**Visit note: benchtop soldering robot with two work places**

The customer rents production equipment to electronics firms for weeks at a time. He wants a benchtop robot that solders with an iron and wire: the operator loads one work place while the other is being soldered. His units travel by van and are run by people who have never seen them before, for up to 16 hours a day. We'd plan for 300 a year.

**Work**
- Solder anywhere on 150 x 150 mm at each place. His fixtures stay: four M4 screws on 90 x 90 mm, up to 50 mm high with the board, and the iron must pass over them.
- Carry 8 kg at each place, and 3 kg at the head, iron included.
- Move at 500 mm/s in the plane and 250 mm/s vertically, and turn the iron at 300 degrees/s.
- Reach joints from nearly all sides: at least 300 degrees of turn, with a lean adjustable from 10 to 15 degrees.
- Return to a joint within 0.2 mm.
- Tip at up to 450 °C; 0.8 mm flux-cored wire at up to 50 mm/s.
- Clean its own tip. Wire is changed and waste emptied without tools.

**Place and supply**
- Bench space 1,000 mm wide and 700 mm deep, under a shelf at 850 mm.
- At most 60 kg, for two people to lift.
- 220 V, 50 Hz, 600 W; shop air at 6 bar.

**Hard use and safety**
- People lean on things. A hand's 200 N on the edge of a work place, or on a cover over a drive, must leave nothing bent.
- Emergency stop to ISO 13850, cutting motion and heat. The hot iron must not drop when power goes.

**Price**
He'd pay about 6,000 euros, so parts and assembly should stay below 2,800 euros.

**Design reasoning**

## What has to move, and how hard

A loaded table weighs about 9 kg: 8 kg of load and 1 kg of table. The head with its feeder, spool and full 3 kg is about the same. With 60 N at full speed, 60 / 9 = 6.7 m/s², so 500 mm/s is reached in 75 ms and 19 mm. The other loads are the hand's 200 N and a ride in a van.

## Who moves: the work or the iron

| Choice | Option | At the brief's limits | Result |
|---|---|---|---|
| Layout | Fixed bridge, two tables that run to and fro | 9 kg per axis; the table being loaded stands still | chosen |
| | Moving bridge over fixed tables | bare beam 4.8 kg + head 9 kg = 14 kg; its legs sweep past the loader's hands | out |
| | Jointed arm, base 150 behind the work | reach √(230² + 300²) = 380 mm; two costly reducers | out |
| X and Y drive | Belt, 60 mm a turn | 500 rpm at 500 mm/s | chosen |
| | Screw, 10 mm lead | 3,000 rpm, where a stepper has little torque left | out |
| Z drive | Screw, 10 mm lead | 3 kg drives it back with only 29 N x 10 mm / 2π = 0.05 N m | chosen |
| | Belt, 60 mm a turn | 0.28 N m to hold 3 kg | out |

The tables are 170 x 170 mm and stand 310 apart. Each runs 300 mm. The head runs 510 mm, from the tip cleaner at the left to the right table's outer edge. The tip rises 62 mm above the bare plates.

## One belt axis, built three times

X, Y1 and Y2 share motor, pulley, saddle, belt clamp and idler. Two 12 mm ball guides lie 70 mm apart. A 1.2 N m stepper on a 20-tooth pulley gives 110 N at low speed. Each run of the belt is set to 60 N, so neither run goes slack at the rated 60 N. A full step is 60 / 200 = 0.3 mm, so the motors run in microsteps.

A U-shaped saddle reaches round a fixed cover, which keeps solder off the belt. The covers are flat 4.76 mm plate. A hand's 200 N gives 200 x 431 / 4 / 400 mm³ = 54 MPa over a table drive and 87 MPa on the beam, where 5052-H32 yields at about 190.

On a table's front edge the same hand makes 200 N x 85 mm = 17 N m, or 8.5 N m for each of its two guide blocks. Rubber buffers take a runaway table: ½ x 9 x 0.5² = 1.1 J, and up to 110 N x 6 mm = 0.7 J from a motor that still pushes. A pair stops it in 6 mm, with a peak of about 2 x 1.8 J / 6 mm = 600 N.

## A base that two people can lift

The chassis is one 12.7 mm aluminium plate of about 12 kg. Steel of that thickness would add 23 kg and break the 60 kg limit. 6 mm steel would weigh 4.5 kg more than the aluminium and have a third of its bending stiffness. Dowels set tables and bridge square to each other.

Each column is 25 x 105 mm and 421 mm long. With rigid ends, the pair moves 0.03 mm under 60 N along X. With the joints I estimate 0.1 mm, still to be tested.

## Lifting and turning a hot iron

A ball spline slides through a turning hub, so the R motor stays in the head and isn't lifted. The Z stepper stands behind the head and drives the screw 1:1 by belt. It gives 120 N at 250 mm/s against 29 N for the 3 kg. Its brake closes when power goes, because the screw would run back.

R has 3:1 by belt and 0.7 N m. Taking 3 kg at 50 mm from the axis, and 0.1 s to reach 300 degrees/s, it needs 0.0075 x 52 = 0.39 N m. Pins stop R after 342 degrees, before it winds up its leads.

The iron hangs on an arc plate centred on the tip. Its holes give leans of 7.5 to 18.75 degrees while the tip stays on the R axis. They are 3.75 apart and miss 10; 2.5 apart they would give it. A small guide lets the iron give 4 mm against about 3 N of spring.

## Wire and waste

A knurled 34 mm wheel drives the wire: 170 degrees/s gives 50 mm/s, and 0.25 N m / 17 mm = 15 N at its rim. A sprung roller presses the wire on with about 14 N. The spool sits behind a collar with a thumb screw.

At the left end of X, an air jet blows the tip clean into a tray that lifts out by hand. The cleaner's air runs close under the 20 mm tray, and its lid lies 4 mm over it, level with the bare plates. A block 39 mm taller would stand 22 mm in the needle's way over low work at the left place's outer edge.

As it is, the nozzle comes nearest: over the bare plate it passes 49 mm beside the tip and 32 mm above it. With the iron at 10 degrees the needle leans 50, so their axes stay 49 x cos 50° - 32 x sin 50° = 7 mm apart. Their radii take 3 + 2 mm of that and leave 2 mm, so the nozzle must be set to a gauge. At the 7.5 degree step, which the brief doesn't ask for, 49 x cos 52.5° - 32 x sin 52.5° = 4.4 mm is less than those 5 mm: there the needle would hit the nozzle, so R can't make its whole turn that low at that edge.

## Pieces without moulds

At 300 a year, extrusion dies pay; moulds and castings don't.

| Pieces | Material | Process, and what it asks |
|---|---|---|
| Chassis | 6061, 12.7 mm | laser, drill, ream; all seats on one face |
| Y channels, beam, columns, saddles | 6063-T6 | extruded, then milled where rails and joints sit |
| Belt-axis covers, controller face | 5052-H32 | laser; flat |
| Fixture plates, Y end plates, belt clamps and tensioners, head and feeder parts, slider, shaft clamp, carrier, iron block, foot, needle holder, cleaner body and tray | 6061-T6 | milled; Y end plates powder coated, the rest anodised; corners to suit the cutter |
| Two circuit boards | FR4 | etched, then fitted with parts |
| Two springs | 304, spring steel | coiled |
| Arc plate, beam ends, cleaner base, hanger | 6061-T6 plate | laser, holes finished afterwards |
| Deck, skirt, rear panel, head covers, controller case and hood | DC01, 1.2 to 1.5 mm | laser, bent, powder coated; room at the seams |
| Caps, flags, vane, R motor plate, chain bracket | DC01 | laser, zinc; flags and bracket bent |
| Spline hub | 6061-T6 | turned; both seats in one chucking |
| Feed wheel, roller, guides, axle | 303 | turned |
| Cleaner lid and nozzle | 304 | laser; bent tube; silver-soldered |
| Needle rod | 420 | bar, hardened |

Bought: six steppers and drivers, guides, screw, spline, belts, iron with 150 W heater module, supplies, relay, valve and filter regulator.

## Leads, air and the stop

Four head leads climb inside the left column. The iron's lead joins them from the controller, and the five run side by side through a 28-link chain to plugs behind the head. The wire travels in its own tube to the needle.

The stop button has one contact in each coil lead of the relay that feeds drives and heater, so either contact cuts both. The first also drops the Z brake. A filter regulator brings the air from 6 to 2 bar.

## Order of assembly, and getting back in

Drives are belted on the bench. Electrics, table modules and columns go on the bare chassis, then the beam. The shell slides on from the front, and the head, chain and controller follow. For service, ten screws free the shell, once the cleaner's air tube, the button plugs and the earth wire are off.

## Check against the brief

| Target | Verdict |
|---|---|
| 150 x 150 mm at each place | met: 170 x 170, and the tip reaches at least 10 mm past the 150 |
| His fixtures | met: M4 threads on a 30 mm grid, 3 x 30 = 90 |
| Pass over 50 mm | met: 62 |
| 8 kg and 3 kg at full speed | force suffices by calculation; to be tested |
| Turn 300 degrees, lean 10 to 15 | turn met: 342, with 2 mm between needle and cleaner at the outer edge of the left place's 150 mm and 10 degrees of lean; lean missed at 10: steps of 3.75 give 11.25, 15 and 18.75, and 7.5, but at 7.5 the needle would hit the nozzle there; the arc plate needs holes 2.5 degrees apart |
| Return within 0.2 mm; 16 hours a day | to be tested |
| 450 °C | to be tested |
| Wire at 50 mm/s | met by wheel speed; push through the tube to be tested |
| Cleans itself; wire and waste without tools | tool-free access met; cleaning to be tested, as the air has only 4 mm over the tray to leave by the back, and the rest must rise through the lid |
| 1,000 x 700 x 850 mm | met as drawn: 887 x 601 x 770; the screen and doors still have to fit in what is left |
| 60 kg | 54 estimated without screen and doors; to be weighed with them |
| 600 W | supplies and heater add up to 550 before losses; at a usual 88% the supplies draw 400 / 0.88 = 455, which makes 605, so the controller must keep the drives from all pulling at once; to be tested |
| Air at 6 bar | met: the regulator brings it down to 2 |
| Travel by van, new users | open: transit locks are missing and shocks not worked out; use to be tried by newcomers |
| 200 N of hand | belt covers met for strength: 87 MPa at most, of 190; tables and head covers to be tested |
| ISO 13850, no drop | circuit and brake provided; to be tested, and PL c to ISO 13849-1 worked out, as one relay cuts both |
| 2,800 euros | not costed, so the parts list must be priced before release; served by open-loop steppers, one belt axis used three times, and no moulds |

Weak spots still open:
- Under 200 N a table cover would sag 5 mm and the beam's 21, but the saddle is 3.2 mm below. The two can rub, so the covers need 6.35 and 9.53 mm plate, which would sag 2.1 and 2.6.
- The steppers have no encoders, so lost steps show only at the next homing. Each cycle must start with one, or the motors need encoders.
- A sensor reports the end of the wire, but nothing reports a clog: the pressure roller needs a sensor for its turning.
- Z can reach 38 mm below the table tops; only the controller bars it. The cleaner needs only 7, so the screw must end 31 mm higher, and a switch must bar the rest over the tables.
- X and Y have no brakes, so tables and head must be strapped for the van. They need transit locks, which aren't drawn yet.

The gravest: there is no guard round the tables or the hot tip. Before release the head needs a screen, and each place a door that must be shut before its table runs and stays locked until the table stands still; a risk assessment must settle their reach, and they add cost and weight. The model doesn't have the screen or the doors yet.

design.py (build123d, millimetres) builds the pieces and their assembly, and ends with product, the parts list, where each made piece names the folder of its shop programs. Its other words: bodies: what moves as one, the first standing still; joins: how the copies of a body hold; joints: a tree, each at 0 in the pose drawn; stops: copies that meet at the end of a range; loops: pins that close a linkage; couples: gears, screws, belts and cables; springs: their two ends; cables: drawn only; order: each copy with the way it comes from, and how far; show: about six seconds of the product at work; carries: the load of its use; yearly: how many are made in a year; spec: the ratings, loads, sizes and flows of such a product; drives: what moves each axis; tools: tool points with their payload. Part 1 of 5:

FILE: design.py
"""Benchtop soldering robot: a fixed bridge with an X, Z, R head over two Y tables."""

import math
from functools import cache

from build123d import *


UP, DOWN, LEFT, RIGHT, FRONT, REAR = (0, 0, 1), (0, 0, -1), (-1, 0, 0), (1, 0, 0), (0, -1, 0), (0, 1, 0)
SIDES = (-1, 1)
RISE, HANG = (Align.CENTER, Align.CENTER, Align.MIN), (Align.CENTER, Align.CENTER, Align.MAX)
CUT = Mode.SUBTRACT

# Threads: ISO 261 coarse pitch, ISO 273 clearance, counterbore, hole for a self-clinching nut
PITCH = {3: 0.5, 4: 0.7, 5: 0.8, 6: 1, 8: 1.25}
CLEAR = {3: 3.4, 4: 4.5, 5: 5.5, 6: 6.6}
COUNTERBORE = {3: 6.5, 4: 8, 5: 10}
CLINCH_HOLE = 4.2
LEAD_IN, SEAT_STOCK = 0.5, 0.5
EDGE_BREAK = 0.3  # on the cut edges of sheets and plates, left undrawn
POINT = 0.3  # a 118 degree drill's point, in diameters
DOWEL_D, DOWEL_TIGHT, DOWEL_SLIP, DOWEL_IN = 4, 3.98, 4.02, 7  # m6 dowels, their reamed holes, and how deep they are pressed

# Stock gauges
COVER_T, SHELL_T, CAP_T, STRAP_T, LID_T, PLATE_T, HANGER_T, END_T, CHASSIS_T = 1.21, 1.52, 1.9, 3.04, 4.76, 6.35, 7.94, 9.53, 12.7
SHELL_PLAY, COVER_PLAY, COATS = 0.5, 0.3, 0.15  # room a side for bending, welding and powder; two coats that lie on each other

# Base: y = 0 at the crease of the deck
BASE_W, DECK_D, DECK_Z, NOSE, SLOPE, CORNER_R = 700, 470, 130, 63, 45, 55
FOOT_H, FOOT_STUD = 25, 12
FLOOR_Z = FOOT_H + CHASSIS_T
INNER_X, INNER_REAR = BASE_W / 2 - SHELL_T, DECK_D - SHELL_T
EDGE_X, EDGE_Z = INNER_X - SHELL_PLAY, FOOT_H + CHASSIS_T / 2
FEET = [(s * 290, y) for s in SIDES for y in (20, 430)]
SKIRT_SCREW_Y = (60, 250, 445)
REAR_SCREW_X = (-250, 0, 250)
DECK_SCREWS = [(x, DECK_D - 10) for x in (-305, -85, 85, 305)]
BUTTON_HOLE = 22.3  # IEC 60947-5-1, 22 mm pilot devices
SLOPE_BUTTON_X, SLOPE_BUTTON_DOWN, DECK_BUTTON = (-260, -52, 52, 260), 59, (323, 47)
SLOPE_PLANE = Plane((0, 0, DECK_Z), x_dir=RIGHT, z_dir=Vector(UP).rotate(Axis.X, SLOPE))
INLET_AT, FAN_AT, UNION_AT = (275, 80), (0, 82), (-275, 75)  # x and z on the rear panel
REAR_BOND_AT, SKIRT_BOND_AT = (228, 50), (170, 50)  # x and z of the earth studs
INLET_EARS, FAN_SQUARE = 40, 50  # IEC 60320 C14 fused inlet; 60 mm fan
UNION_L, FILTER_X, FILTER_OUT, FILTER_PORT = 18, -165, 40, 28  # the filter regulator hangs bowl down behind the rear panel, level with the union
FILTER_HOLES, FILTER_BRACKET_T = [(s * 15, 26) for s in SIDES], 2

# Electrics on the chassis
DRIVERS, DRIVER_EARS = [(277, 92 + 40 * k) for k in range(6)], 112
SUPPLY_36, SUPPLY_36_HOLES = (0, 320), [(a * 25, b * 75) for a in SIDES for b in SIDES]
SUPPLY_24, SUPPLY_24_HOLES = (-268, 185), [(0, s * 27.5) for s in SIDES]
RELAY, RELAY_EARS = (-268, 105), 60
VALVE, VALVE_HOLES = (-155, 90), [(0, s * 11) for s in SIDES]
DUCTS, DUCT_L, DUCT_HOLES = [(s * 82, 320) for s in SIDES], 200, [(0, s * 80) for s in SIDES]
EARTH_SCREWS = [(235, 420), (205, 420), (225, -20), (-255, 412)]  # one each for the inlet, the rear panel, the shell and the controller
LUG_T, TOOTHED_T, STUD_FLANGE = 0.8, 0.5, 0.8
CLIP_T, CLIP_REACH, MAINS_CLIP = 2, 8, (-315, 200)  # P-clips: thickness, from screw to cable, and where the heater's supply is held
MOTION_BOARD, MOTION_BOARD_SIZE, BOARD_T, BOARD_LIFT = (0, 125), (160, 100), 1.6, 10
MOTION_BOARD_HOLES = [(a * 75, b * 45) for a in SIDES for b in SIDES]
DRIVEN = ("feed", "r", "z", "x", "y1", "y2")  # the drivers, front to rear
PLUG_H, PLUG_ROW, PLUG_SIDE = 7, 42, 73  # JST XH, PH and VH, keyed
PLUGS = ({name: (14 * k - 7, PLUG_ROW) for k, name in enumerate(DRIVEN)} | {name: (x, PLUG_ROW) for name, x in (("x home", -63), ("head", -42), ("fan", -21))}
         | {name: (x, -PLUG_ROW) for name, x in (("y1 home", -63), ("mode", -52), ("left start", -41), ("reset", -30), ("stop", 27), ("right start", 41), ("run", 52), ("y2 home", 63))}
         | {"24 V": (-PLUG_SIDE, 22), "relay": (-PLUG_SIDE, -6), "valve": (-PLUG_SIDE, -20), "pendant": (PLUG_SIDE, 10), "ready": (PLUG_SIDE, -12)})

# Belt axes X, Y1, Y2 share one section: u across, v along the travel, w up from the rail seats. Inside
AXIS_W, WALL_TOP, LEDGE_T, TROUGH_U, TROUGH_W, TROUGH_T, COVER_TOP = 106, 11, 9, 29, -18, 6, 27
COVER_LOW, MOTOR_W, PORTS = COVER_TOP - LID_T, TROUGH_W - TROUGH_T, [(s * 37, -LEDGE_T / 2) for s in SIDES]
RAIL_U, RAIL_W, RAIL_H, RAIL_PITCH, BLOCK_H, BLOCK_L, BLOCK_HOLES = 35, 12, 8, 25, 13, 45.4, 20  # MGN12H
RAIL_SHOULDER = RAIL_U + RAIL_W / 2 + 0.05
SADDLE_L, SADDLE_T, LEG_U, LEG_T, LEG_TOP, LEG_SCREW_V = 80, 6, 61, 10, 37, 34
SADDLE_TOP, SADDLE_SUNK, BAY_W, BAY_DEEP, BAY_R = BLOCK_H + SADDLE_T, 3, 64, 8, 3.5  # the buffers meet the saddle in a bay at each end
NEMA23, NEMA23_PILOT, NEMA23_SLOT, NEMA17, NEMA17_PILOT = 47.14, 38.1, 38.5, 31, 22  # NEMA ICS 16 screw squares and pilots
PULLEY_R, BELT_T, BELT_W, BELT_LOW, BELT_LEAD = 9.17, 1.5, 15, -10, 60  # HTD 3M, 20 teeth
CLAMP_L, CLAMP_T, CLAMP_LOW, JAW_T = 28, 7.5, -17, 3
BUFFER_AT, BUFFER_D, BUFFER_L, BUFFER_CORE, BUFFER_STUD = [(s * 20.5, 14) for s in SIDES], 15, 15, 1.5, 5  # a pair stops a loaded table from full speed in 6 mm, with 600 N
IDLER_SLACK, IDLER_PULL = 5, 2  # the idler's slot: inward to lay the belt on, outward to tension it
JACK_WIDE, JACK_H, JACK_NOSE, JACK_TAIL = 16, 12, 12, 10  # the tension block under the idler
JACK_W = MOTOR_W - JACK_H / 2
CLAMP_U = PULLEY_R + BELT_T - 0.05
CLAMP_SCREWS = [(CLAMP_U + CLAMP_T / 2, s * 4.5) for s in SIDES]
JAW_SCREWS = [(s * 10, w) for s in SIDES for w in (-13.5, 8.5)]
SENSOR_U, SENSOR_EARS, LEAD_HOLE_V, FLAG_DROP, FLAG_HOLES = -19.5, 19, 24, 19, [(9, s * 3.6) for s in SIDES]

# Tables
TABLE_X, TABLE_Y, Y_TRAVEL, Y_SEAT = 155, 78, 300, 137
TABLE_SIZE, TABLE_T, GRID_PITCH, GRID_COUNT = 170, 8, 30, 6
Y_START, Y_END, Y_COVER_SCREW_U = 28, 450, 36
END_V, END_DOWELS = (Y_START - END_T / 2, Y_END + END_T / 2), [(s * 47, -LEDGE_T / 2) for s in SIDES]
POST_SHORT, POST_LONG = 20, 50  # spacers under the buffers
Y_RAIL_L, Y_IDLER, Y_MOTOR = 375, 44, 419
Y_RAIL_V = TABLE_Y + Y_TRAVEL / 2
Y_FRAMES = [Location((s * TABLE_X, 0, Y_SEAT)) for s in SIDES]
END_PLATES = [Pos(0, Y_START, 0), Pos(0, Y_END, 0) * Rot(0, 0, 180)]

# Bridge
COLUMN_W, COLUMN_D, COLUMN_X, COLUMN_Y, SLOT_Y = 25, 105, 335.5, 373.5, 39.5
VOID_Y, VOID_W, VOID_D, COLUMN_HOLE, MAINS_Z = 19.5, 19, 21, 15, 445
WINDOW_Z, WINDOW_W, NOTCH_L, NOTCH_W = (23, 57), 17, 9, 20
COLUMN_DOWELS, BEAM_DOWEL_X = [(0, s * 47.5) for s in SIDES], -8
DOWEL_SLOT_H, DOWEL_SLOT_DEEP = 8, 7.5
BEAM_Z, BEAM_FRONT = 512, 314
BEAM_WALL, BEAM_BACK_T = 8, 4
X_SEAT, BEAM_LOW, BEAM_TOP, BEAM_L = BEAM_FRONT + COVER_TOP, BEAM_Z - AXIS_W / 2, BEAM_Z + AXIS_W / 2, BASE_W - 2 * PLATE_T
BEAM_BACK = X_SEAT - COLUMN_Y - COLUMN_D / 2
HEAD_X, X_HOME, X_TRAVEL = -243, -270, 510
X_RAIL_L, X_IDLER, X_MOTOR = 600, -315, 300
X_RAIL_V = X_HOME + X_TRAVEL / 2
X_SENSOR_V = X_HOME - 3  # the flag still covers it when the head lies on the left buffers
X_FRAME = Location(Plane((0, X_SEAT, BEAM_Z), x_dir=DOWN, z_dir=FRONT))
BEAM_BOLT_Y, BEAM_COVER_SCREW_U, BEAM_CABLE_HOLE = (COLUMN_Y, COLUMN_Y + SLOT_Y), 39, (-318, 398)
CHAIN_Y, CHAIN_START, CHAIN_PITCH, CHAIN_W, CHAIN_H = 407, -288, 30, 38, 22
CHAIN_LINKS, CHAIN_TURN, CHAIN_BOW, CHAIN_RUN = 28, 41, 11.3, 171.5  # degrees a link in the bow, the link where it begins, the upper run's heading
CHAIN_AXIS = BEAM_TOP + CHAIN_H / 2 + 1


def chain_lie(bow, run):
    """The heading of every link, and x and z of the last eye."""
    headings = [min(max(CHAIN_TURN * (k - bow), 0), run) for k in range(CHAIN_LINKS - 3)] + [180] * 3
    return headings, tuple(start + CHAIN_PITCH * sum(part(math.radians(a)) for a in headings) for start, part in ((CHAIN_START, math.cos), (CHAIN_AXIS, math.sin)))


CHAIN_HEADINGS, CHAIN_END = chain_lie(CHAIN_BOW, CHAIN_RUN)
CHAIN_EARS, CHAIN_BEND = [(CHAIN_PITCH / 2, s * 8) for s in SIDES], 46
BREAKER_AT, BREAKER_EARS, SOCKET_AT, SOCKET_EARS = (378, 477), (5, 42), (359, 362), 24  # y and z on the right end of the beam, and on the right column

# Head: origin on the R axis, at the lower edge of the back plate
HEAD_Y, HEAD_Z, HEAD_W, HEAD_FRONT, HEAD_REAR, HEAD_LOW, HEAD_TOP = 262, 443, 84, -67, 124, -3, 263
HEAD = Pos(HEAD_X, HEAD_Y, HEAD_Z)
COVER_IN, BACK_T = HEAD_W / 2 - COVER_T, 8
HEAD_IN = COVER_IN - COVER_PLAY
BACK_REAR = X_SEAT - LEG_TOP - HEAD_Y
BACK_Y, SADDLE_Z = BACK_REAR - BACK_T, BEAM_Z - HEAD_Z
Z_UP, Z_DOWN, SLIDER_Z, Z_RAIL_L = 30, 70, 156, 150
Z_RAIL_Z = SLIDER_Z + (Z_UP - Z_DOWN) / 2
Z_FRAME = HEAD * Location(Plane((0, BACK_Y, 0), x_dir=RIGHT, z_dir=FRONT))
FLOOR_LOW, FLOOR_TOP, FLOOR_POCKET, TOP_LOW, TOP_TOP, SHELF_T = 14, 32, 14, 212, 228, 14
PROUD, SLIDER_T, TENSION = 0.2, 7, 2  # bearings stand proud, so that their cap clamps them; the slider's face; the Z motor's slots each way
RACE_TOP, SLIDER_RACE = TOP_TOP + PROUD, SHELF_T / 2 + PROUD
BRACE_X, BRACE_DOWEL_X, BRACE_Z = 28, 16, ((FLOOR_LOW + FLOOR_TOP) / 2, (TOP_LOW + TOP_TOP) / 2)
SCREW_AT, SCREW_LEAD, Z_MOTOR_AT, R_MOTOR_AT = (24, -24), 10, (0, 78), (-19, -42)
NUT_HOLES = [(16 * math.sin(math.radians(a)), 16 * math.cos(math.radians(a))) for a in (30, 150, 210, 330)]
R_CAP_SQUARE, Z_CAP_SQUARE, RETAINER_R = 33, 20, 13.5
RETAINERS = [(RETAINER_R * math.cos(math.radians(a)), RETAINER_R * math.sin(math.radians(a))) for a in (30, 190, 290)]
R_POSTS, R_POST_L, R_BELT_Z, R_PULLEY_TOP = [(11, -57), (-33, -13)], 30, 44.5, 52
R_SMALL, R_LARGE, VANE_SCREW_R, KEY_SCREW_Z = 6.11, 18.84, 15.5, 39  # GT2, 20 and 60 teeth
Z_PULLEY_Z, Z_PLATE_SCREWS = 236.5, [(-30, 10), (30, 10), (0, 25)]
Z_SENSOR_X, R_SENSOR_X, SENSOR_BEAM, VANE_R = -30, -22, 17, 29
R_MIDDLE, R_STOP_R = 90, 26  # a pin in the spline's pulley meets one in the floor, so that R can't wind up its leads
R_SWING = 180 - math.degrees(math.asin(DOWEL_D / R_STOP_R))
HEAD_COVER_SCREWS, MOTOR_COVER_Y, MOTOR_COVER_LOW = [(BACK_Y + BACK_T / 2, 16), (-41, BRACE_Z[1])], (58, 108), 136
MOTOR_PLATE_Z, BRACKET_SCREW_X, BRACKET_X, BRACKET_Y = TOP_TOP + PLATE_T / 2, 12, -18, HEAD_REAR + 1
BRACKET_W, BRACKET_LOW, TONGUE_W = 44, 152, 34
HEAD_SOCKET_Z, SUB_D_EARS, IRON_SOCKET_AT = 185, 47.04, (56, 186)  # IEC 60807-3, 25 poles; a round socket in a 12 mm hole
BRACKET_TOP = CHAIN_END[1] - CHAIN_H / 2 - 1 - HEAD_Z
CHAIN_HEAD_SCREWS = [(CHAIN_END[0] + x - HEAD_X, CHAIN_Y + y - HEAD_Y) for x, y in CHAIN_EARS]

# Feeder and spool, in the head's frame
POST_X, POST_T, POST_FRONT, POST_TOP, POST_SCREW_Z = 42.5, 12.5, -3, 304, (140, 204)
FEEDER_X, FEEDER_RIGHT, FEEDER_LOW, FEEDER_TOP, FEEDER_T = POST_X + POST_T, 125, 124, 222, 8
WHEEL_AT, WHEEL_D, ROLLER_D, WIRE_Y = (88, 168), 34, 22, -6.5
WIRE_X = WHEEL_AT[0] + WHEEL_D / 2
ROLLER_X = WIRE_X + ROLLER_D / 2
GUIDES, ARM_PIVOT_Z, ARM_SPRING_Z, ARM_W, ARM_T = [(88, 211), (86, 196)], 198, 215, 12, 11.8
PIVOT_L = 12  # the shoulder that the arm swings on
LUG_X, LUG_SCREWS, OUTLET_SCREWS, OUTLET_TOP, SIGHT_Z, SPARE_HOLE = 91, [(95, 207), (103, 207)], [(118, 135), (118, 145)], 152, 141, (76, 217)
WIRE_D, GUIDE_NECK = 0.8, 6
WIRE_LEAN = math.asin((GUIDE_NECK / 2 + WIRE_D + WHEEL_D / 2) / (GUIDES[0][1] - WHEEL_AT[1]))  # the wire runs taut from the left of the upper guide to the right of the wheel
WIRE_TURNS = [(x + r, z + r * math.tan(WIRE_LEAN / 2)) for (x, z), r in ((GUIDES[0], -(GUIDE_NECK + WIRE_D) / 2), (WHEEL_AT, (WHEEL_D + WIRE_D) / 2))]
WIRE_SENSOR_AT, WIRE_SENSOR_GAP, WIRE_SENSOR_L = (94, 193), 4, 25  # behind that run; it looks across the wire into the open
LEAD_CLIP = (81, 139)  # holds the iron's lead behind the plate
SPOOL_AT, SPOOL_D, SPOOL_L, AXLE_D, AXLE_L, SPOOL_COLLAR_L = (12, 293), 68, 63, 10, 88, 8

# Iron unit: origin at the tip; the iron's own frame leans with it
TIP_Z, TILT, TILT_STEP, NEEDLE_LEAN, GIVE = 214, 15, 3.75, 60, 4
WRIST = Pos(HEAD_X, HEAD_Y, TIP_Z)
IRON = WRIST * Rot(0, TILT, 0)
ARC_IN, ARC_OUT, ARC_ROWS, ARC_HALF, ARC_Y = 154, 188, (162, 180), 22.5, 17
GRIP_W, GRIP_FRONT, GRIP_LOW, GRIP_TOP, GRIP_DEEP, SPLINE_D = 30, -12, 162, 207, 22, 10
GRIP_SCREWS, ARC_SCREW, ARC_DOWELS, GRIP_BEVEL = [(9.5, 201), (9.5, 190.5)], (0, 171), [(s * 10, 171) for s in SIDES], 4
CARRIER_Y, CARRIER_T, CARRIER_W, CARRIER_STEPS = ARC_Y + PLATE_T, 11, 26, (0, -2)
MINI_H, MINI_W, MINI_RAIL_W, MINI_BLOCK_Z, MINI_HOLES = 10, 20, 9, 124, (15, 10)  # MGN9C
DATUM_DEEP, DATUM_PLAY, DATUM_TOP = 1, 0.3, 140  # its block and its rail lie in grooves; each is pushed to the right flank as it is screwed down, so that the two plays cancel
HOLDER_W, HOLDER_FRONT, HOLDER_LOW, HOLDER_TOP, HOLDER_R, HANDLE_D, FOOT_T, COLLAR_L = 33, -14, 98, 150, 2, 14, 8, 6
MINI_SEAT, MINI_RAIL_Z, HANDLE_SCREW_Z, FOOT_SCREWS = CARRIER_Y + DATUM_DEEP - MINI_H, (103, 143), (114, 138), [(s * 12, -8.5) for s in SIDES]
ROD_AT, ROD_D, ROD_LOW, ROD_L, NEEDLE_D, SWIVEL_ALONG, SWIVEL_DROP, LINK_T = (-37, 9), 4, 49, 73, 6, 74, 20, 8
NEEDLE = IRON * Rot(0, -NEEDLE_LEAN, 0)
PIVOT = (Rot(0, -NEEDLE_LEAN, 0) * Pos(SWIVEL_DROP, 0, SWIVEL_ALONG)).position
ADJUSTER_X = -72
PLUNGER_ARM, EAR_DROP, PLUNGER_L, PLUNGER_OUT = 14, 8, 15, 0.75  # at half its stroke it holds the needle against the adjuster with 8 N
PLUNGER_X = PIVOT.X + PLUNGER_ARM

# Tip cleaner: origin under the middle of its body
CLEANER_AT, CLEANER_W, CLEANER_D, CLEANER_H, CLEANER_R = (-278, 289), 51, 76, 42, 20  # its lid lies no higher than the tables, so that the needle can turn over it
CLEANER = Pos(*CLEANER_AT, DECK_Z)
CLEANER_SCREWS, LID_SCREWS = [(s * 30, y) for s in SIDES for y in (4, 62)], [(s * 20, 8) for s in SIDES]
WELL_W, WELL_D, WELL_R = 30, 70, 12
WELL_LOW, SILL, BODY_SCREWS = 18, 2, [(s * 14, 0) for s in SIDES]
TRAY_H, TRAY_WALL, TRAY_PLAY, TAB_W, TAB_L, TAB_T = 20, 1.5, 0.4, 16, 22, 3
NOZZLE_AT, NOZZLE_D, NOZZLE_RISE, NOZZLE_R, NOZZLE_BEND, NOZZLE_END, NOZZLE_IN = (20, 28), 4, 22, 12, 135, 12, 10
NOZZLE_WALL, AIR_FITTING_Z, AIR_HOLE = 0.5, 9, (-318, 312)
RISER_D, SEAL_CORD, SEAL_SEAT, SEAL_DEEP, BUNG_L = 4.5, 1.5, 6.4, 2, 5  # O-ring 4 x 1.5, squeezed a fifth
NOZZLE_WAY = (Vector(X_HOME, HEAD_Y) - Vector(*CLEANER_AT) - Vector(*NOZZLE_AT)).normalized()  # the jet meets the tip at the left end of X, with Z at CLEAN_Z
CLEAN_Z = -39

# Temperature controller: origin in the middle of its front
CASE_W, CASE_H, CASE_D, CASE_FRONT, CASE_Z = 114, 280, 110, 280, 320
CASE = Pos(-COLUMN_X - COLUMN_W / 2 - HANGER_T - CASE_W / 2, CASE_FRONT, CASE_Z)
FACE_SCREWS = [(s * 48, z) for s in SIDES for z in (-130, 0, 130)]
DISPLAY_Z, DISPLAY_SIZE, KEY_Z, KEY_X, KEY_SIZE = 85, (52, 27), 48, (-19.5, 0, 19.5), (14, 11)
PANEL_BOARD_Z, PANEL_BOARD_SIZE, PANEL_STANDOFF = 62, (96, 90), 12
PANEL_BOARD_HOLES, PANEL_PLUGS = [(a * 43, b * 40) for a in SIDES for b in SIDES], {"heater module": (0, -36), "thermocouple": (-38, 28), "ready": (38, 10)}
HOOD_SCREWS, HANGER_Z, HANGER_Y = [(a * 35, b * 131) for a in SIDES for b in SIDES], (-90, 90), COLUMN_Y - SLOT_Y - CASE_FRONT
HEATER_Z, HEATER_HOLES, GLANDS = -35, [(a * 35, b * 65) for a in SIDES for b in SIDES], [(38, 72), (-18, 72)]
HOOD_BONDS, CASE_BOND_AT, CASE_SOCKET_AT = [(-44, z) for z in (116, 90, 103)], (-18, -20), (18, 108)  # earth studs, and the iron's socket


# ---------------------------------------------------------------- features

def on(way, points):
    """Places on a face that looks along way."""
    return [Location(Plane(p, z_dir=way)) for p in points]


def level(points, z):
    return [(x, y, z) for x, y in points]


def facing(points, y):
    return [(x, y, z) for x, z in points]


def square(size, x=0, y=0):
    return [(x + a * size / 2, y + b * size / 2) for a in SIDES for b in SIDES]


def about(centre, points):
    return [(centre[0] + x, centre[1] + y) for x, y in points]


def upright(y):
    """A sketch plane across x and z at y; it extrudes toward the front."""
    return Plane.XZ.offset(-y)


def oblong(x0, x1, y0, y1, r=0, mode=Mode.ADD):
    with Locations(((x0 + x1) / 2, (y0 + y1) / 2)):
        RectangleRounded(abs(x1 - x0), abs(y1 - y0), r, mode=mode) if r else Rectangle(abs(x1 - x0), abs(y1 - y0), mode=mode)


def discs(points, d, mode=CUT):
    with Locations(*points):
        Circle(d / 2, mode=mode)


def brick(x0, x1, y0, y1, z0, z1, mode=Mode.ADD):
    with Locations(((x0 + x1) / 2, (y0 + y1) / 2, (z0 + z1) / 2)):
        Box(abs(x1 - x0), abs(y1 - y0), abs(z1 - z0), mode=mode)


def barrel(d, z0, z1, mode=Mode.ADD):
    with Locations((0, 0, z0)):
        Cylinder(d / 2, z1 - z0, align=RISE, mode=mode)


def drill(way, points, d, depth):
    with Locations(*on(way, points)):
        Cylinder(d / 2, depth, align=HANG, mode=CUT)


def drill_point(way, points, d, depth):
    with Locations(*on(way, points)), Locations((0, 0, -depth)):
        Cone(0, d / 2, POINT * d, align=HANG, mode=CUT)


def tap(way, points, m, depth):
    """Blind thread, with the core hole three pitches deeper."""
    drill(way, points, m, depth)
    drill(way, points, round(m - PITCH[m], 1), depth + 3 * PITCH[m])


def counterbore(way, points, m, sunk, depth):
    drill(way, points, CLEAR[m], depth)
    drill(way, points, COUNTERBORE[m], sunk)


def countersink(way, points, d, mouth):
    with Locations(*on(way, points)):
        Cone(d / 2, mouth / 2, (mouth - d) / 2, align=HANG, mode=CUT)


def seat(way, points, d, depth):
    """A fitting bore with its lead-in."""
    drill(way, points, d, depth)
    countersink(way, points, d, d + 2 * LEAD_IN)


def blind_seat(way, points, d, depth):
    seat(way, points, d, depth)
    drill_point(way, points, d, depth)


def turned(profile):
    """The half section of a round piece, from (diameter, z) corners."""
    return Face(Wire.make_polygon([(d / 2, 0, z) for d, z in profile]))


def folded(outside, t, r=None):
    """Section of a bent sheet: its outer face follows the corners anticlockwise."""
    r, corners = r or t, [Vector(*p) for p in outside]
    inward = [Vector(UP).cross(b - a).normalized() for a, b in zip(corners, corners[1:])]
    inside = [p + (a + b) * (t / (1 + a.dot(b))) for p, a, b in zip(corners, inward[:1] + inward, inward + inward[-1:])]
    face = Face(Wire.make_polygon(corners + inside[::-1]))
    for points, radius in ((corners, r + t), (inside, r)):
        face = face.fillet_2d(radius, [v for v in face.vertices() if any((Vector(v) - p).length < 1e-6 for p in points[1:-1])])
    return face


def rail_holes(length):
    return [RAIL_PITCH * (k + 0.5) - length / 2 for k in range(length // RAIL_PITCH)]


def rail_screws(length, middle):
    """Every second hole, counted from both ends."""
    holes = rail_holes(length)
    return [middle + s * v for v in holes[:len(holes) // 2:2] for s in (1, -1)]


def sensor_ears(u, v):
    return [(u, v + s * SENSOR_EARS / 2) for s in SIDES]


# ---------------------------------------------------------------- base

def chassis_holes():
    """Tapped holes by size, and clearance holes by size, for all that stands on the chassis."""
    tapped = {3: about(MOTION_BOARD, MOTION_BOARD_HOLES) + about(VALVE, VALVE_HOLES) + [MAINS_CLIP],
              4: [(x + s * DRIVER_EARS / 2, y) for x, y in DRIVERS for s in SIDES] + [(RELAY[0] + s * RELAY_EARS / 2, RELAY[1]) for s in SIDES] + [p for duct in DUCTS for p in about(duct, DUCT_HOLES)] + EARTH_SCREWS}
    clear = {3: about(SUPPLY_24, SUPPLY_24_HOLES), 4: about(SUPPLY_36, SUPPLY_36_HOLES),
             5: [(a * TABLE_X + b * RAIL_U, y) for a in SIDES for b in SIDES for y in END_V],
             6: [(a * COLUMN_X, COLUMN_Y + k * SLOT_Y) for a in SIDES for k in (-1, 0, 1)]}
    return tapped, clear


CHASSIS_DOWELS = [(s * TABLE_X, y) for s in SIDES for y in END_V] + [p for s in SIDES for p in about((s * COLUMN_X, COLUMN_Y), COLUMN_DOWELS)]


def make_chassis():
    tapped, clear = chassis_holes()
    with BuildPart() as chassis:
        with BuildSketch() as plan:
            oblong(-EDGE_X, EDGE_X, SHELL_T + 2 * SHELL_PLAY - NOSE, INNER_REAR)
            fillet(plan.vertices().group_by(Axis.Y)[0], CORNER_R + 20)  # clear of the shell's stiff corners
            with Locations(*[(x, 20) for x in (-60, 60)], *[(s * TABLE_X, 250) for s in SIDES]), GridLocations(27, 0, 4, 1):
                SlotOverall(70, 13, rotation=90, mode=CUT)  # cooling air comes in here
        extrude(amount=CHASSIS_T)
        for m in tapped:
            tap(UP, level(tapped[m], CHASSIS_T), m, 8)
        for m in clear:
            drill(UP, level(clear[m], CHASSIS_T), CLEAR[m], CHASSIS_T)
        drill(UP, level(FEET, CHASSIS_T), 8, CHASSIS_T)
        seat(UP, level(CHASSIS_DOWELS, CHASSIS_T), DOWEL_TIGHT, CHASSIS_T)  # they set both tables square to the bridge
        for s in SIDES:
            tap((s, 0, 0), [(s * EDGE_X, y, CHASSIS_T / 2) for y in SKIRT_SCREW_Y], 4, 10)
        tap(REAR, [(x, INNER_REAR, CHASSIS_T / 2) for x in REAR_SCREW_X], 4, 10)
    return chassis.part


def make_deck():
    run = NOSE / math.cos(math.radians(SLOPE))
    stretch = CORNER_R * run / NOSE
    with BuildPart() as deck:
        extrude(Plane.YZ * folded([(DECK_D, DECK_Z), (0, DECK_Z), (-NOSE, DECK_Z - NOSE * math.tan(math.radians(SLOPE)))], SHELL_T), BASE_W / 2, both=True)
        with BuildSketch(SLOPE_PLANE):  # the corners are round as seen from above
            for s in SIDES:
                oblong(s * (BASE_W / 2 - CORNER_R), s * (BASE_W / 2 + 1), -run - 1, stretch - run)
                with Locations((s * (BASE_W / 2 - CORNER_R), stretch - run)):
                    Ellipse(CORNER_R, stretch, mode=CUT)
            discs([(x, -SLOPE_BUTTON_DOWN) for x in SLOPE_BUTTON_X], BUTTON_HOLE, Mode.ADD)
        extrude(amount=2 * SHELL_T, both=True, mode=CUT)
        with BuildSketch(Plane.XY.offset(DECK_Z)):
            for s in SIDES:  # open to the rear, so that the shell draws off to the front
                oblong(s * TABLE_X - AXIS_W / 2 - 1, s * TABLE_X + AXIS_W / 2 + 1, Y_START - END_T - 1, DECK_D + 5, 1)
                oblong(s * (COLUMN_X - COLUMN_W / 2 - 1), s * BASE_W, COLUMN_Y - COLUMN_D / 2 - 1, DECK_D + 5, 1)
            discs([(s * DECK_BUTTON[0], DECK_BUTTON[1]) for s in SIDES], BUTTON_HOLE, Mode.ADD)
            discs(DECK_SCREWS, CLEAR[3], Mode.ADD)
            discs(about(CLEANER_AT, CLEANER_SCREWS), CLINCH_HOLE, Mode.ADD)
            discs([AIR_HOLE], 7, Mode.ADD)
        extrude(amount=-SHELL_T, mode=CUT)
    return deck.part


def make_skirt():
    half, lean, low = BASE_W / 2, math.radians(SLOPE), FOOT_H - 1
    under = lambda y: DECK_Z + y * math.tan(lean) - SHELL_T / math.cos(lean)  # the slope's lower face
    corner_y = CORNER_R - NOSE
    rim = lambda a: under(corner_y - (CORNER_R - SHELL_T * math.sin(lean) * math.sin(a)) * math.sin(a))
    with BuildPart() as skirt:
        extrude(Plane.XY.offset(low) * folded([(-half, DECK_D), (-half, -NOSE), (half, -NOSE), (half, DECK_D)], SHELL_T, CORNER_R - SHELL_T), DECK_Z - SHELL_T - low, dir=UP)
        with BuildSketch(Plane.YZ):
            Polygon((corner_y, rim(0)), (5, under(5)), (5, DECK_Z + 9), (corner_y, DECK_Z + 9), align=None)
        extrude(amount=half + 1, both=True, mode=CUT)
        brick(CORNER_R - half, half - CORNER_R, -NOSE - 1, corner_y, rim(math.pi / 2), DECK_Z, CUT)
        for s in SIDES:  # round the corners the rim follows the slope, square to the sheet
            ray = lambda a, r, z: (s * (half - CORNER_R + r * math.cos(a)), corner_y - r * math.sin(a), z)
            turns = [math.radians(a) for a in range(0, 91, 6)]
            add(Solid.make_loft([Wire.make_polygon([ray(a, CORNER_R - 5, rim(a)), ray(a, CORNER_R + 5, rim(a)), ray(a, CORNER_R + 5, DECK_Z), ray(a, CORNER_R - 5, DECK_Z)]) for a in turns]), mode=CUT)
            drill((s, 0, 0), [(s * half, y, EDGE_Z) for y in SKIRT_SCREW_Y], CLEAR[4], SHELL_T)
    return skirt.part


def make_rear_panel():
    top, half, deep = DECK_Z - SHELL_T - COATS, EDGE_X, COLUMN_Y + COLUMN_D / 2 + 1
    with BuildPart() as panel:
        extrude(Plane.YZ * folded([(DECK_D, FOOT_H - 1), (DECK_D, top), (deep, top)], SHELL_T), half, both=True)
        with BuildSketch(Plane.XY.offset(top)):  # the flange carries the deck, and closes its slots behind channels and columns
            oblong(20 - COLUMN_X, COLUMN_X - 20, deep - 5, DECK_D - 18, 1)
            for s in SIDES:
                oblong(s * TABLE_X - AXIS_W / 2 - 1, s * TABLE_X + AXIS_W / 2 + 1, deep, Y_END + END_T + 1, 1)
        extrude(amount=-SHELL_T, mode=CUT)
        with BuildSketch(upright(DECK_D)):
            discs([(x, EDGE_Z) for x in REAR_SCREW_X] + square(FAN_SQUARE, *FAN_AT), CLEAR[4], Mode.ADD)
            discs([(INLET_AT[0] + s * INLET_EARS / 2, INLET_AT[1]) for s in SIDES] + about((FILTER_X, UNION_AT[1]), FILTER_HOLES), CLINCH_HOLE, Mode.ADD)
            discs([UNION_AT], 12.5, Mode.ADD)
            with Locations(INLET_AT):
                RectangleRounded(28, 48, 2)
            for k, length in enumerate((24, 40, 50, 54, 50, 40, 24)):
                with Locations((FAN_AT[0] + 7 * (k - 3), FAN_AT[1])):
                    SlotOverall(length, 4.5, rotation=90)
        extrude(amount=SHELL_T, mode=CUT)
        drill(UP, level(DECK_SCREWS, top), CLINCH_HOLE, SHELL_T)
    return panel.part


# ---------------------------------------------------------------- belt axes

def hat(seat_stock=0):
    """Half of the section that the Y channels and the beam share, from the trough's floor out to the top of the wall."""
    return [(0, TROUGH_W), (TROUGH_U, TROUGH_W), (TROUGH_U, seat_stock), (RAIL_SHOULDER - seat_stock, seat_stock), (RAIL_SHOULDER - seat_stock, 1), (AXIS_W / 2 - 3, 1), (AXIS_W / 2 - 3, WALL_TOP), (AXIS_W / 2, WALL_TOP)]


def both_halves(half):
    return [p for p in half if p[0]] + [(-u, w) for u, w in half[::-1] if u]


def section(half, *voids):
    """An extruded section from its right half, with the die's radius at the corners that aren't machined."""
    with BuildSketch() as profile:
        Polygon(*both_halves(half)[::-1], align=None)
        for void in voids:
            Polygon(*both_halves(void)[::-1], align=None, mode=CUT)
        fillet([v for v in profile.vertices() if not (-0.1 < v.Y < 1.1 and abs(v.X) < RAIL_SHOULDER + 1)], 0.8)
    return profile.sketch


HAT_BACK = [(AXIS_W / 2, -LEDGE_T), (TROUGH_U + 4, -LEDGE_T), (TROUGH_U + 4, MOTOR_W), (0, MOTOR_W)]


def channel_section(seat_stock=0):
    half = AXIS_W / 2  # a ledge at each side bears the deck when a hand leans on it
    return section(hat(seat_stock) + HAT_BACK[:1] + [(half + 6, -LEDGE_T), (half + 6, -LEDGE_T - 3), (half - 3, -LEDGE_T - 3), (half - 3, -LEDGE_T)] + HAT_BACK[1:])


def beam_section(seat_stock=0):
    inner = AXIS_W / 2 - BEAM_WALL
    return section(hat(seat_stock) + [(AXIS_W / 2, BEAM_BACK)], HAT_BACK[:0:-1] + [(inner, -LEDGE_T), (inner, BEAM_BACK + BEAM_BACK_T)])


def axis_holes(rail_l, rail_v, idler, motor, home, start, end):
    """What the Y channels and the beam have cut in them alike."""
    drill(UP, [(s * RAIL_U, v, 0) for s in SIDES for v in rail_screws(rail_l, rail_v)], 3, LEDGE_T + 1)
    drill(UP, level(sensor_ears(SENSOR_U, home), TROUGH_W), 3, TROUGH_T)
    drill(UP, level(square(NEMA23, 0, motor), TROUGH_W), CLEAR[5], TROUGH_T)
    drill(UP, [(SENSOR_U, home + LEAD_HOLE_V, TROUGH_W)], 7, TROUGH_T)  # the sensor's lead
    with BuildSketch(Plane.XY.offset(TROUGH_W)) as slots:
        with Locations((0, motor + 50)):  # the motor slides in from the end
            SlotCenterToCenter(100, NEMA23_SLOT, rotation=90)
        with Locations((0, idler + (IDLER_SLACK - IDLER_PULL) / 2)):
            SlotCenterToCenter(IDLER_SLACK + IDLER_PULL, CLEAR[5], rotation=90)
    extrude(slots.sketch, -TROUGH_T, mode=CUT)
    tap(FRONT, facing(PORTS, start), 5, 13)
    tap(REAR, facing(PORTS, end), 5, 13)


def make_y_channel():
    with BuildPart() as channel:
        extrude(upright(Y_END) * channel_section(), Y_END - Y_START, dir=FRONT)
        axis_holes(Y_RAIL_L, Y_RAIL_V, Y_IDLER, Y_MOTOR, TABLE_Y, Y_START, Y_END)
        blind_seat(FRONT, facing(END_DOWELS, Y_START), DOWEL_TIGHT, DOWEL_IN + 2)
        blind_seat(REAR, facing(END_DOWELS, Y_END), DOWEL_TIGHT, DOWEL_IN + 2)
    return channel.part


def make_y_end_plate():
    low, half = FLOOR_Z - Y_SEAT, AXIS_W / 2
    with BuildPart() as plate:
        with BuildSketch(upright(0)):
            oblong(-half, half, low, COVER_LOW, 1)
            oblong(-28, 28, low + 20, JACK_W - 14, 8, CUT)  # cable way
        extrude(amount=END_T)
        drill(FRONT, facing(PORTS, -END_T), CLEAR[5], END_T)
        countersink(FRONT, facing(PORTS, -END_T), CLEAR[5], 11.2)
        drill(FRONT, [(0, -END_T, JACK_W)], CLEAR[4], END_T)
        tap(REAR, facing(BUFFER_AT, 0), 4, 5.5)
        seat(REAR, facing(END_DOWELS, 0), DOWEL_SLIP, 6.5)
        tap(UP, [(s * Y_COVER_SCREW_U, -END_T / 2, COVER_LOW) for s in SIDES], 4, 9)
        tap(DOWN, [(s * RAIL_U, -END_T / 2, low) for s in SIDES], 5, 14)
        seat(DOWN, [(0, -END_T / 2, low)], DOWEL_SLIP, DOWEL_IN)
    return plate.part


def make_tension_block():
    with BuildPart() as block:
        with BuildSketch(Plane.XY.offset(MOTOR_W)):
            oblong(-JACK_WIDE / 2, JACK_WIDE / 2, -JACK_NOSE, JACK_TAIL, 1.5)
        extrude(amount=-JACK_H)
        drill(UP, [(0, 0, MOTOR_W)], 5, JACK_H)
        drill(FRONT, [(0, -JACK_NOSE, JACK_W)], 4, JACK_NOSE)
    return block.part


Y_COVER_SCREWS = [(s * Y_COVER_SCREW_U, v) for s in SIDES for v in END_V]


def make_y_cover():
    with BuildPart() as cover:
        with BuildSketch(Plane.XY.offset(COVER_LOW)):
            oblong(-AXIS_W / 2, AXIS_W / 2, Y_START - END_T - 1, Y_END + END_T + 1, 1.5)
            discs(Y_COVER_SCREWS, CLEAR[4])
        extrude(amount=LID_T)
    return cover.part


def saddle_section(stock=0):
    outer, inner = LEG_U + LEG_T / 2, LEG_U - LEG_T / 2
    with BuildSketch() as profile:
        oblong(-outer, outer, BLOCK_H - stock, LEG_TOP + stock)
        oblong(-inner, inner, SADDLE_TOP, LEG_TOP + 9, 1, CUT)
    return profile.sketch


BLOCK_SCREWS = [p for s in SIDES for p in square(BLOCK_HOLES, s * RAIL_U)]
LEG_SCREWS, LEG_DOWELS = [(a * LEG_U, b * LEG_SCREW_V) for a in SIDES for b in SIDES], [(s * LEG_U, 0) for s in SIDES]


def make_saddle():
    with BuildPart() as saddle:
        extrude(upright(0) * saddle_section(), SADDLE_L / 2, both=True)
        with BuildSketch(Plane.XY.offset(BLOCK_H)), Locations(*[(0, s * SADDLE_L / 2) for s in SIDES]):
            RectangleRounded(BAY_W, 2 * BAY_DEEP, BAY_R)
        extrude(amount=SADDLE_T, mode=CUT)
        counterbore(UP, level(BLOCK_SCREWS + CLAMP_SCREWS, SADDLE_TOP), 3, SADDLE_SUNK, SADDLE_T)
        drill(UP, level(about((SENSOR_U, 0), FLAG_HOLES), SADDLE_TOP), 3, SADDLE_T)
        tap(UP, level(LEG_SCREWS, LEG_TOP), 4, 11)
        seat(UP, level(LEG_DOWELS, LEG_TOP), DOWEL_TIGHT, 9)
    return saddle.part


def make_belt_clamp():
    with BuildPart() as clamp:
        with BuildSketch(Plane.YZ.offset(CLAMP_U)):
            oblong(-CLAMP_L / 2, CLAMP_L / 2, CLAMP_LOW, BLOCK_H, 1.5)
        extrude(amount=CLAMP_T)
        drill(LEFT, [(CLAMP_U, v, w) for v, w in JAW_SCREWS], 3, CLAMP_T)
        tap(UP, level(CLAMP_SCREWS, BLOCK_H), 3, 8.5)
    return clamp.part


def make_flag():
    with BuildPart() as flag:
        extrude(upright(0) * folded([(14, 0), (-COVER_T / 2, 0), (-COVER_T / 2, -FLAG_DROP)], COVER_T), 7, both=True)
        drill(UP, level(FLAG_HOLES, 0), CLEAR[3], COVER_T)
    return flag.part


def make_fixture_plate():
    with BuildPart() as plate:
        with BuildSketch():
            RectangleRounded(TABLE_SIZE, TABLE_SIZE, 1.5)
        extrude(amount=TABLE_T)
        chamfer(plate.edges().group_by(Axis.Z)[-1], 0.8)
        with Locations((0, 0, TABLE_T)), GridLocations(GRID_PITCH, GRID_PITCH, GRID_COUNT, GRID_COUNT):
            Hole(2)  # M4 for the fixtures
        counterbore(UP, level(LEG_SCREWS, TABLE_T), 4, 4.2, TABLE_T)
        seat(DOWN, level(LEG_DOWELS, 0), DOWEL_SLIP, TABLE_T)
    return plate.part


# ---------------------------------------------------------------- bridge

def column_section():
    with BuildSketch() as profile:
        RectangleRounded(COLUMN_W, COLUMN_D, 1.5)
        for b in SIDES:
            with Locations((0, b * VOID_Y)):
                RectangleRounded(VOID_W, VOID_D, 2, mode=CUT)
            for a in SIDES:  # slot 6, for M5 T-nuts
                oblong(a * (COLUMN_W / 2 - 3), a * COLUMN_W, b * SLOT_Y - 3.1, b * SLOT_Y + 3.1, mode=CUT)
                oblong(a * (COLUMN_W / 2 - 5.5), a * (COLUMN_W / 2 - 2), b * SLOT_Y - 5.5, b * SLOT_Y + 5.5, 0.5, CUT)
    return profile.sketch


COLUMN_L = BEAM_LOW - FLOOR_Z


def make_column():
    with BuildPart() as column:
        extrude(column_section(), COLUMN_L)
        ports = [(0, k * SLOT_Y) for k in (-1, 0, 1)]
        tap(DOWN, level(ports, 0), 6, 19)
        tap(UP, level(ports, COLUMN_L), 6, 19)
        blind_seat(DOWN, level(COLUMN_DOWELS[:1], 0), DOWEL_SLIP, DOWEL_IN)
        with BuildSketch(upright(COLUMN_D / 2)):  # the second dowel only clocks the column, in a slot that takes up their distance
            SlotOverall(2 * DOWEL_SLOT_H, DOWEL_SLIP, rotation=90)
            RegularPolygon(DOWEL_SLIP / 2 + LEAD_IN, 4)
        extrude(amount=DOWEL_SLOT_DEEP, mode=CUT)
        blind_seat(UP, [(BEAM_DOWEL_X, 0, COLUMN_L)], DOWEL_TIGHT, DOWEL_IN + 2)
        with BuildSketch(Plane.YZ.offset(-COLUMN_W / 2)), Locations(*[(s * VOID_Y, sum(WINDOW_Z) / 2) for s in SIDES]):
            SlotCenterToCenter(WINDOW_Z[1] - WINDOW_Z[0], WINDOW_W, rotation=90)  # cables enter under the deck
        extrude(amount=COLUMN_W / 2, mode=CUT)
        drill(RIGHT, [(COLUMN_W / 2, -VOID_Y, SOCKET_AT[1] - FLOOR_Z), (COLUMN_W / 2, VOID_Y, MAINS_Z - FLOOR_Z)], COLUMN_HOLE, COLUMN_W / 2)
    return column.part


def make_beam():
    half, w = AXIS_W / 2, lambda y: X_SEAT - y
    with BuildPart() as beam:
        extrude(upright(0) * beam_section(), BEAM_L / 2, both=True)
        axis_holes(X_RAIL_L, X_RAIL_V, X_IDLER, X_MOTOR, X_SENSOR_V, -BEAM_L / 2, BEAM_L / 2)
        bolts = [(s * COLUMN_X, w(y)) for s in SIDES for y in BEAM_BOLT_Y]
        drill(RIGHT, [(half, *p) for p in bolts], CLEAR[6], BEAM_WALL)
        seat(RIGHT, [(half, s * (COLUMN_X + BEAM_DOWEL_X), w(COLUMN_Y)) for s in SIDES], DOWEL_SLIP, BEAM_WALL)
        drill(LEFT, [(-half, *p) for p in bolts], 11, BEAM_WALL)  # the driver's way to the column bolts
        drill(LEFT, [(-half, BEAM_CABLE_HOLE[0], w(BEAM_CABLE_HOLE[1]))], 22, BEAM_WALL)
        drill(LEFT, [(-half, CHAIN_START + x, w(CHAIN_Y + y)) for x, y in CHAIN_EARS], 3, BEAM_WALL)
        with BuildSketch(Plane.YZ.offset(half)), Locations((-BEAM_L / 2, w(COLUMN_Y + VOID_Y))):
            SlotCenterToCenter(2 * NOTCH_L, NOTCH_W)  # cables rise from the left column
        extrude(amount=-BEAM_WALL, mode=CUT)
    return beam.part


BREAKER_Z = [BREAKER_AT[1] + z for z in BREAKER_EARS]


def make_beam_end():
    with BuildPart() as cap:
        with BuildSketch(upright(PLATE_T / 2)):
            oblong(-AXIS_W / 2, AXIS_W / 2, BEAM_BACK, COVER_LOW, 1.5)
            discs(PORTS, CLEAR[5])
            discs([(0, JACK_W)], CLEAR[4])
        extrude(amount=PLATE_T)
        drill(REAR, facing(BUFFER_AT, PLATE_T / 2), 4, PLATE_T)
        drill(REAR, [(BEAM_Z - z, PLATE_T / 2, X_SEAT - BREAKER_AT[0]) for z in BREAKER_Z], CLEAR[4], PLATE_T)  # for the breaker box
        tap(UP, [(s * BEAM_COVER_SCREW_U, 0, COVER_LOW) for s in SIDES], 3, 9)
    return cap.part


BEAM_COVER_SCREWS = [(a * BEAM_COVER_SCREW_U, b * (BEAM_L + PLATE_T) / 2) for a in SIDES for b in SIDES]


def make_beam_cover():
    """Solid plate; it draws out endwise, with the head in place."""
    with BuildPart() as cover:
        with BuildSketch(Plane.XY.offset(COVER_LOW)):
            RectangleRounded(AXIS_W, BASE_W, 1.5)
            with Locations((-19, 322), (16, 322)):
                SlotOverall(20, 6, rotation=90, mode=CUT)
            discs(BEAM_COVER_SCREWS, CLEAR[3])
        extrude(amount=LID_T)
    return cover.part


# ---------------------------------------------------------------- head

Z_SENSOR_Z, VANE_Z = SLIDER_Z + Z_UP, R_PULLEY_TOP + COVER_T / 2
R_SENSOR_EARS = [(x, z) for z, x in sensor_ears(VANE_Z, R_SENSOR_X)]


def make_back_plate():
    with BuildPart() as plate:
        with BuildSketch(upright(BACK_REAR)) as outline:
            oblong(-HEAD_IN, HEAD_IN, 0, TOP_TOP)
            Polygon((HEAD_IN, FEEDER_LOW), (POST_X, FEEDER_LOW + 5), (POST_X, TOP_LOW - 5), (HEAD_IN, TOP_LOW), align=None)  # the pad for the spool post
            oblong(-33, -15, 140, 168, 5.5, CUT)  # cable way
        extrude(amount=BACK_T)
        counterbore(FRONT, facing([(v, SADDLE_Z + u) for u, v in LEG_SCREWS], BACK_Y), 4, 4.2, BACK_T)
        seat(REAR, facing([(v, SADDLE_Z + u) for u, v in LEG_DOWELS], BACK_REAR), DOWEL_SLIP, BACK_T)
        seat(FRONT, [(s * BRACE_DOWEL_X, BACK_Y, z) for s in SIDES for z in BRACE_Z], DOWEL_SLIP, BACK_T)
        drill(FRONT, [(s * BRACE_X, BACK_Y, z) for s in SIDES for z in BRACE_Z], CLEAR[5], BACK_T)
        on_rail = [(0, z) for z in rail_screws(Z_RAIL_L, Z_RAIL_Z)]
        drill(FRONT, facing(on_rail + sensor_ears(Z_SENSOR_X, Z_SENSOR_Z) + R_SENSOR_EARS, BACK_Y), 3, BACK_T)
        for s in SIDES:
            tap((s, 0, 0), [(s * HEAD_IN, *HEAD_COVER_SCREWS[0])], 3, 7)
        tap(RIGHT, [(POST_X, BACK_Y + BACK_T / 2, z) for z in POST_SCREW_Z], 4, 9.5)
    return plate.part


def brace_holes(z):
    """The floor and the top plate are both screwed and dowelled to the back plate."""
    tap(REAR, [(s * BRACE_X, BACK_Y, z) for s in SIDES], 5, 10)
    seat(REAR, [(s * BRACE_DOWEL_X, BACK_Y, z) for s in SIDES], DOWEL_TIGHT, 8)

def make_head_floor():
    with BuildPart() as floor:
        with BuildSketch(Plane.XY.offset(FLOOR_LOW)):
            oblong(0.5 - HEAD_IN, HEAD_IN - 0.5, HEAD_FRONT + 3, BACK_Y, 3)
            discs([(0, 0)], 34)
        extrude(amount=FLOOR_TOP - FLOOR_LOW)
        with BuildSketch(Plane.XY.offset(FLOOR_TOP)):
            oblong(-31, 1, -55, -29, 7)
            oblong(19, 35, -54, -26, 7)
        extrude(amount=-FLOOR_POCKET, mode=CUT)
        seat(UP, [(0, 0, FLOOR_TOP)], 37, 14)  # two 6805
        tap(UP, level(square(R_CAP_SQUARE), FLOOR_TOP), 3, 8)
        tap(UP, level(R_POSTS, FLOOR_TOP), 4, 9)
        seat(UP, [(0, R_STOP_R, FLOOR_TOP)], DOWEL_TIGHT, DOWEL_IN + 2)
        brace_holes(BRACE_Z[0])
    return floor.part


def make_top_plate():
    with BuildPart() as plate:
        with BuildSketch(Plane.XY.offset(TOP_LOW)):
            oblong(-HEAD_IN, HEAD_IN, -46, BACK_Y, 2)
            oblong(-29, 3, -37, 1, 7, CUT)
            discs([SCREW_AT], 18)
        extrude(amount=TOP_TOP - TOP_LOW)
        seat(UP, level([SCREW_AT], TOP_TOP), 22, 14 - PROUD)  # two 708 angular-contact bearings
        tap(UP, level(square(Z_CAP_SQUARE, *SCREW_AT), TOP_TOP), 3, 8)
        tap(UP, level(Z_PLATE_SCREWS, TOP_TOP), 4, 11)
        for s in SIDES:
            tap((s, 0, 0), [(s * HEAD_IN, *HEAD_COVER_SCREWS[1])], 3, 7)
        brace_holes(BRACE_Z[1])
    return plate.part


def bearing_cap(holes, bore):
    with BuildPart() as cap:
        with BuildSketch():
            RectangleRounded(holes + 9, holes + 9, 4)
            discs([(0, 0)], bore)
            discs(square(holes), CLEAR[3])
        extrude(amount=CAP_T)
    return cap.part


def make_spline_cap():
    return bearing_cap(R_CAP_SQUARE, 33.5)


def make_screw_cap():
    return bearing_cap(Z_CAP_SQUARE, 18)


def make_slider_cap():
    with BuildPart() as cap:
        with BuildSketch() as outline:
            Circle(RETAINER_R + 4)
            oblong(-20, 20, 10.5, 20, mode=CUT)  # clears the heads of the guide block's screws
            fillet(outline.vertices().group_by(Axis.Y)[-1], 1)
            discs([(0, 0)], 16.5)
            discs(RETAINERS, CLEAR[3])
        extrude(amount=CAP_T)
    return cap.part


SLIDER_REAR = BACK_Y - BLOCK_H
SLIDER_FLAG_Y = BACK_Y - (BLOCK_H - TROUGH_W)
HUB_LOW, HUB_SEAT = FLOOR_TOP - 17, FLOOR_TOP - 14
NUT_D, NUT_L, HUB_BORE = 21, 33, 12  # spline nut of size 10, with a keyway 3 x 1.5 x 11
NUT_LOW = R_PULLEY_TOP - NUT_L


def make_slider():
    face = SLIDER_REAR - SLIDER_T
    with BuildPart() as slider:
        with BuildSketch() as shelf:
            Polygon((-18, SLIDER_REAR), (-18, face), (-12, face), (-12, SLIDER_FLAG_Y), (-33, SLIDER_FLAG_Y), (-33, -7), (-18, -7), (-18, -18), (7, -18), (7, -44), (39, -44), (39, -4), (18, face - 4), (18, SLIDER_REAR), align=None)
            fillet([v for v in shelf.vertices() if v.Y < face - 1 or abs(v.X) < 13], 3.5)
        extrude(amount=SHELF_T / 2, both=True)
        with BuildSketch():
            oblong(-18, 18, face, SLIDER_REAR)
        extrude(amount=15, both=True)
        drill(UP, [(0, 0, SHELF_T / 2)], 15, SHELF_T)
        seat(UP, [(0, 0, SHELF_T / 2)], 19, 12 - PROUD)  # two 698
        seat(DOWN, level([SCREW_AT], -SHELF_T / 2), 24, SHELF_T)  # the ball nut's pilot
        drill(UP, level(about(SCREW_AT, NUT_HOLES), SHELF_T / 2), 4, SHELF_T)
        tap(UP, level(RETAINERS, SHELF_T / 2), 3, 7)
        drill(REAR, facing(square(BLOCK_HOLES), SLIDER_REAR), CLEAR[3], SLIDER_T)
        tap(REAR, facing(about((Z_SENSOR_X, 0), FLAG_HOLES), SLIDER_FLAG_Y), 3, 6)
    return slider.part


def make_spline_hub():
    with BuildPart() as hub:
        revolve(turned([(HUB_BORE, HUB_LOW), (28, HUB_LOW), (28, HUB_SEAT), (25, HUB_SEAT), (25, R_PULLEY_TOP - LEAD_IN), (25 - 2 * LEAD_IN, R_PULLEY_TOP),
                        (NUT_D + 2 * LEAD_IN, R_PULLEY_TOP), (NUT_D, R_PULLEY_TOP - LEAD_IN), (NUT_D, NUT_LOW), (HUB_BORE, NUT_LOW)]), Axis.Z)
        drill(RIGHT, [(13, 0, KEY_SCREW_Z)], 3.2, 13)  # the key screw passes into the nut's keyway
    return hub.part


def make_vane():
    """A half moon: one edge is home, in the middle of the range, and the other lies 9 degrees beyond both stops."""
    edge = math.degrees(math.atan2(BACK_Y - SENSOR_BEAM, R_SENSOR_X)) - R_MIDDLE
    with BuildPart() as vane:
        with BuildSketch():
            Circle(VANE_R)
            Rectangle(3 * VANE_R, 2 * VANE_R, rotation=edge, align=(Align.CENTER, Align.MIN), mode=CUT)
            Circle(20)
            discs([(0, 0)], 12)
            discs([(0, s * VANE_SCREW_R) for s in SIDES], CLEAR[3])
        extrude(amount=COVER_T)
    return vane.part


def make_r_motor_plate():
    x, y = R_MOTOR_AT
    with BuildPart() as plate:
        with BuildSketch():
            oblong(x - 21, x + 21, y - 21, y + 21, 3)
            oblong(x, R_POSTS[0][0] + 6, y - 21, R_POSTS[0][1] + 6, 3)
            oblong(x - 21, R_POSTS[1][0] + 6, y, R_POSTS[1][1] + 6, 3)
            discs([R_MOTOR_AT], NEMA17_PILOT + 0.4)
            discs(square(NEMA17, x, y), CLEAR[3])
            discs(R_POSTS, 5.2)  # play to tension the belt
        extrude(amount=STRAP_T)
    return plate.part


def make_z_motor_plate():
    rear = HEAD_REAR - 8
    with BuildPart() as plate:
        with BuildSketch() as outline:
            oblong(-HEAD_IN, HEAD_IN, 2, rear, 1.5)
            oblong(BRACKET_X - TONGUE_W / 2, BRACKET_X + TONGUE_W / 2, rear - 5, BRACKET_Y, 1)  # it carries the chain bracket, through the cover's notch
            fillet([v for v in outline.vertices() if abs(v.Y - rear) < 0.01 and abs(v.X - BRACKET_X) < TONGUE_W / 2 + 1], 3.5)
            with Locations(Z_MOTOR_AT):
                SlotCenterToCenter(2 * TENSION, NEMA23_SLOT, rotation=90, mode=CUT)
            with Locations(*square(NEMA23, *Z_MOTOR_AT)):
                SlotCenterToCenter(2 * TENSION, CLEAR[5], rotation=90, mode=CUT)
            discs(Z_PLATE_SCREWS, CLEAR[4])
        extrude(amount=PLATE_T)
        for s in SIDES:
            tap((s, 0, 0), [(s * HEAD_IN, y, PLATE_T / 2) for y in MOTOR_COVER_Y], 3, 7)
        tap(REAR, [(BRACKET_X + s * BRACKET_SCREW_X, BRACKET_Y, PLATE_T / 2) for s in SIDES], 3, 8.5)
    return plate.part


def make_head_cover():
    half = HEAD_W / 2
    with BuildPart() as cover:
        extrude(Plane.XY.offset(HEAD_LOW) * folded([(-half, BACK_REAR), (-half, HEAD_FRONT), (half, HEAD_FRONT)], COVER_T), HEAD_TOP - HEAD_LOW - 3, dir=UP)
        extrude(Plane.YZ.offset(half) * folded([(BACK_REAR, HEAD_TOP), (HEAD_FRONT, HEAD_TOP), (HEAD_FRONT, HEAD_TOP - 8)], COVER_T), HEAD_W - 3, dir=LEFT)
        brick(-half, -COVER_IN, HEAD_FRONT + 4, BACK_REAR, HEAD_TOP - 4, HEAD_TOP)  # the side closes up to the top
        drill(LEFT, [(-half, *p) for p in HEAD_COVER_SCREWS], CLEAR[3], COVER_T)
    return cover.part
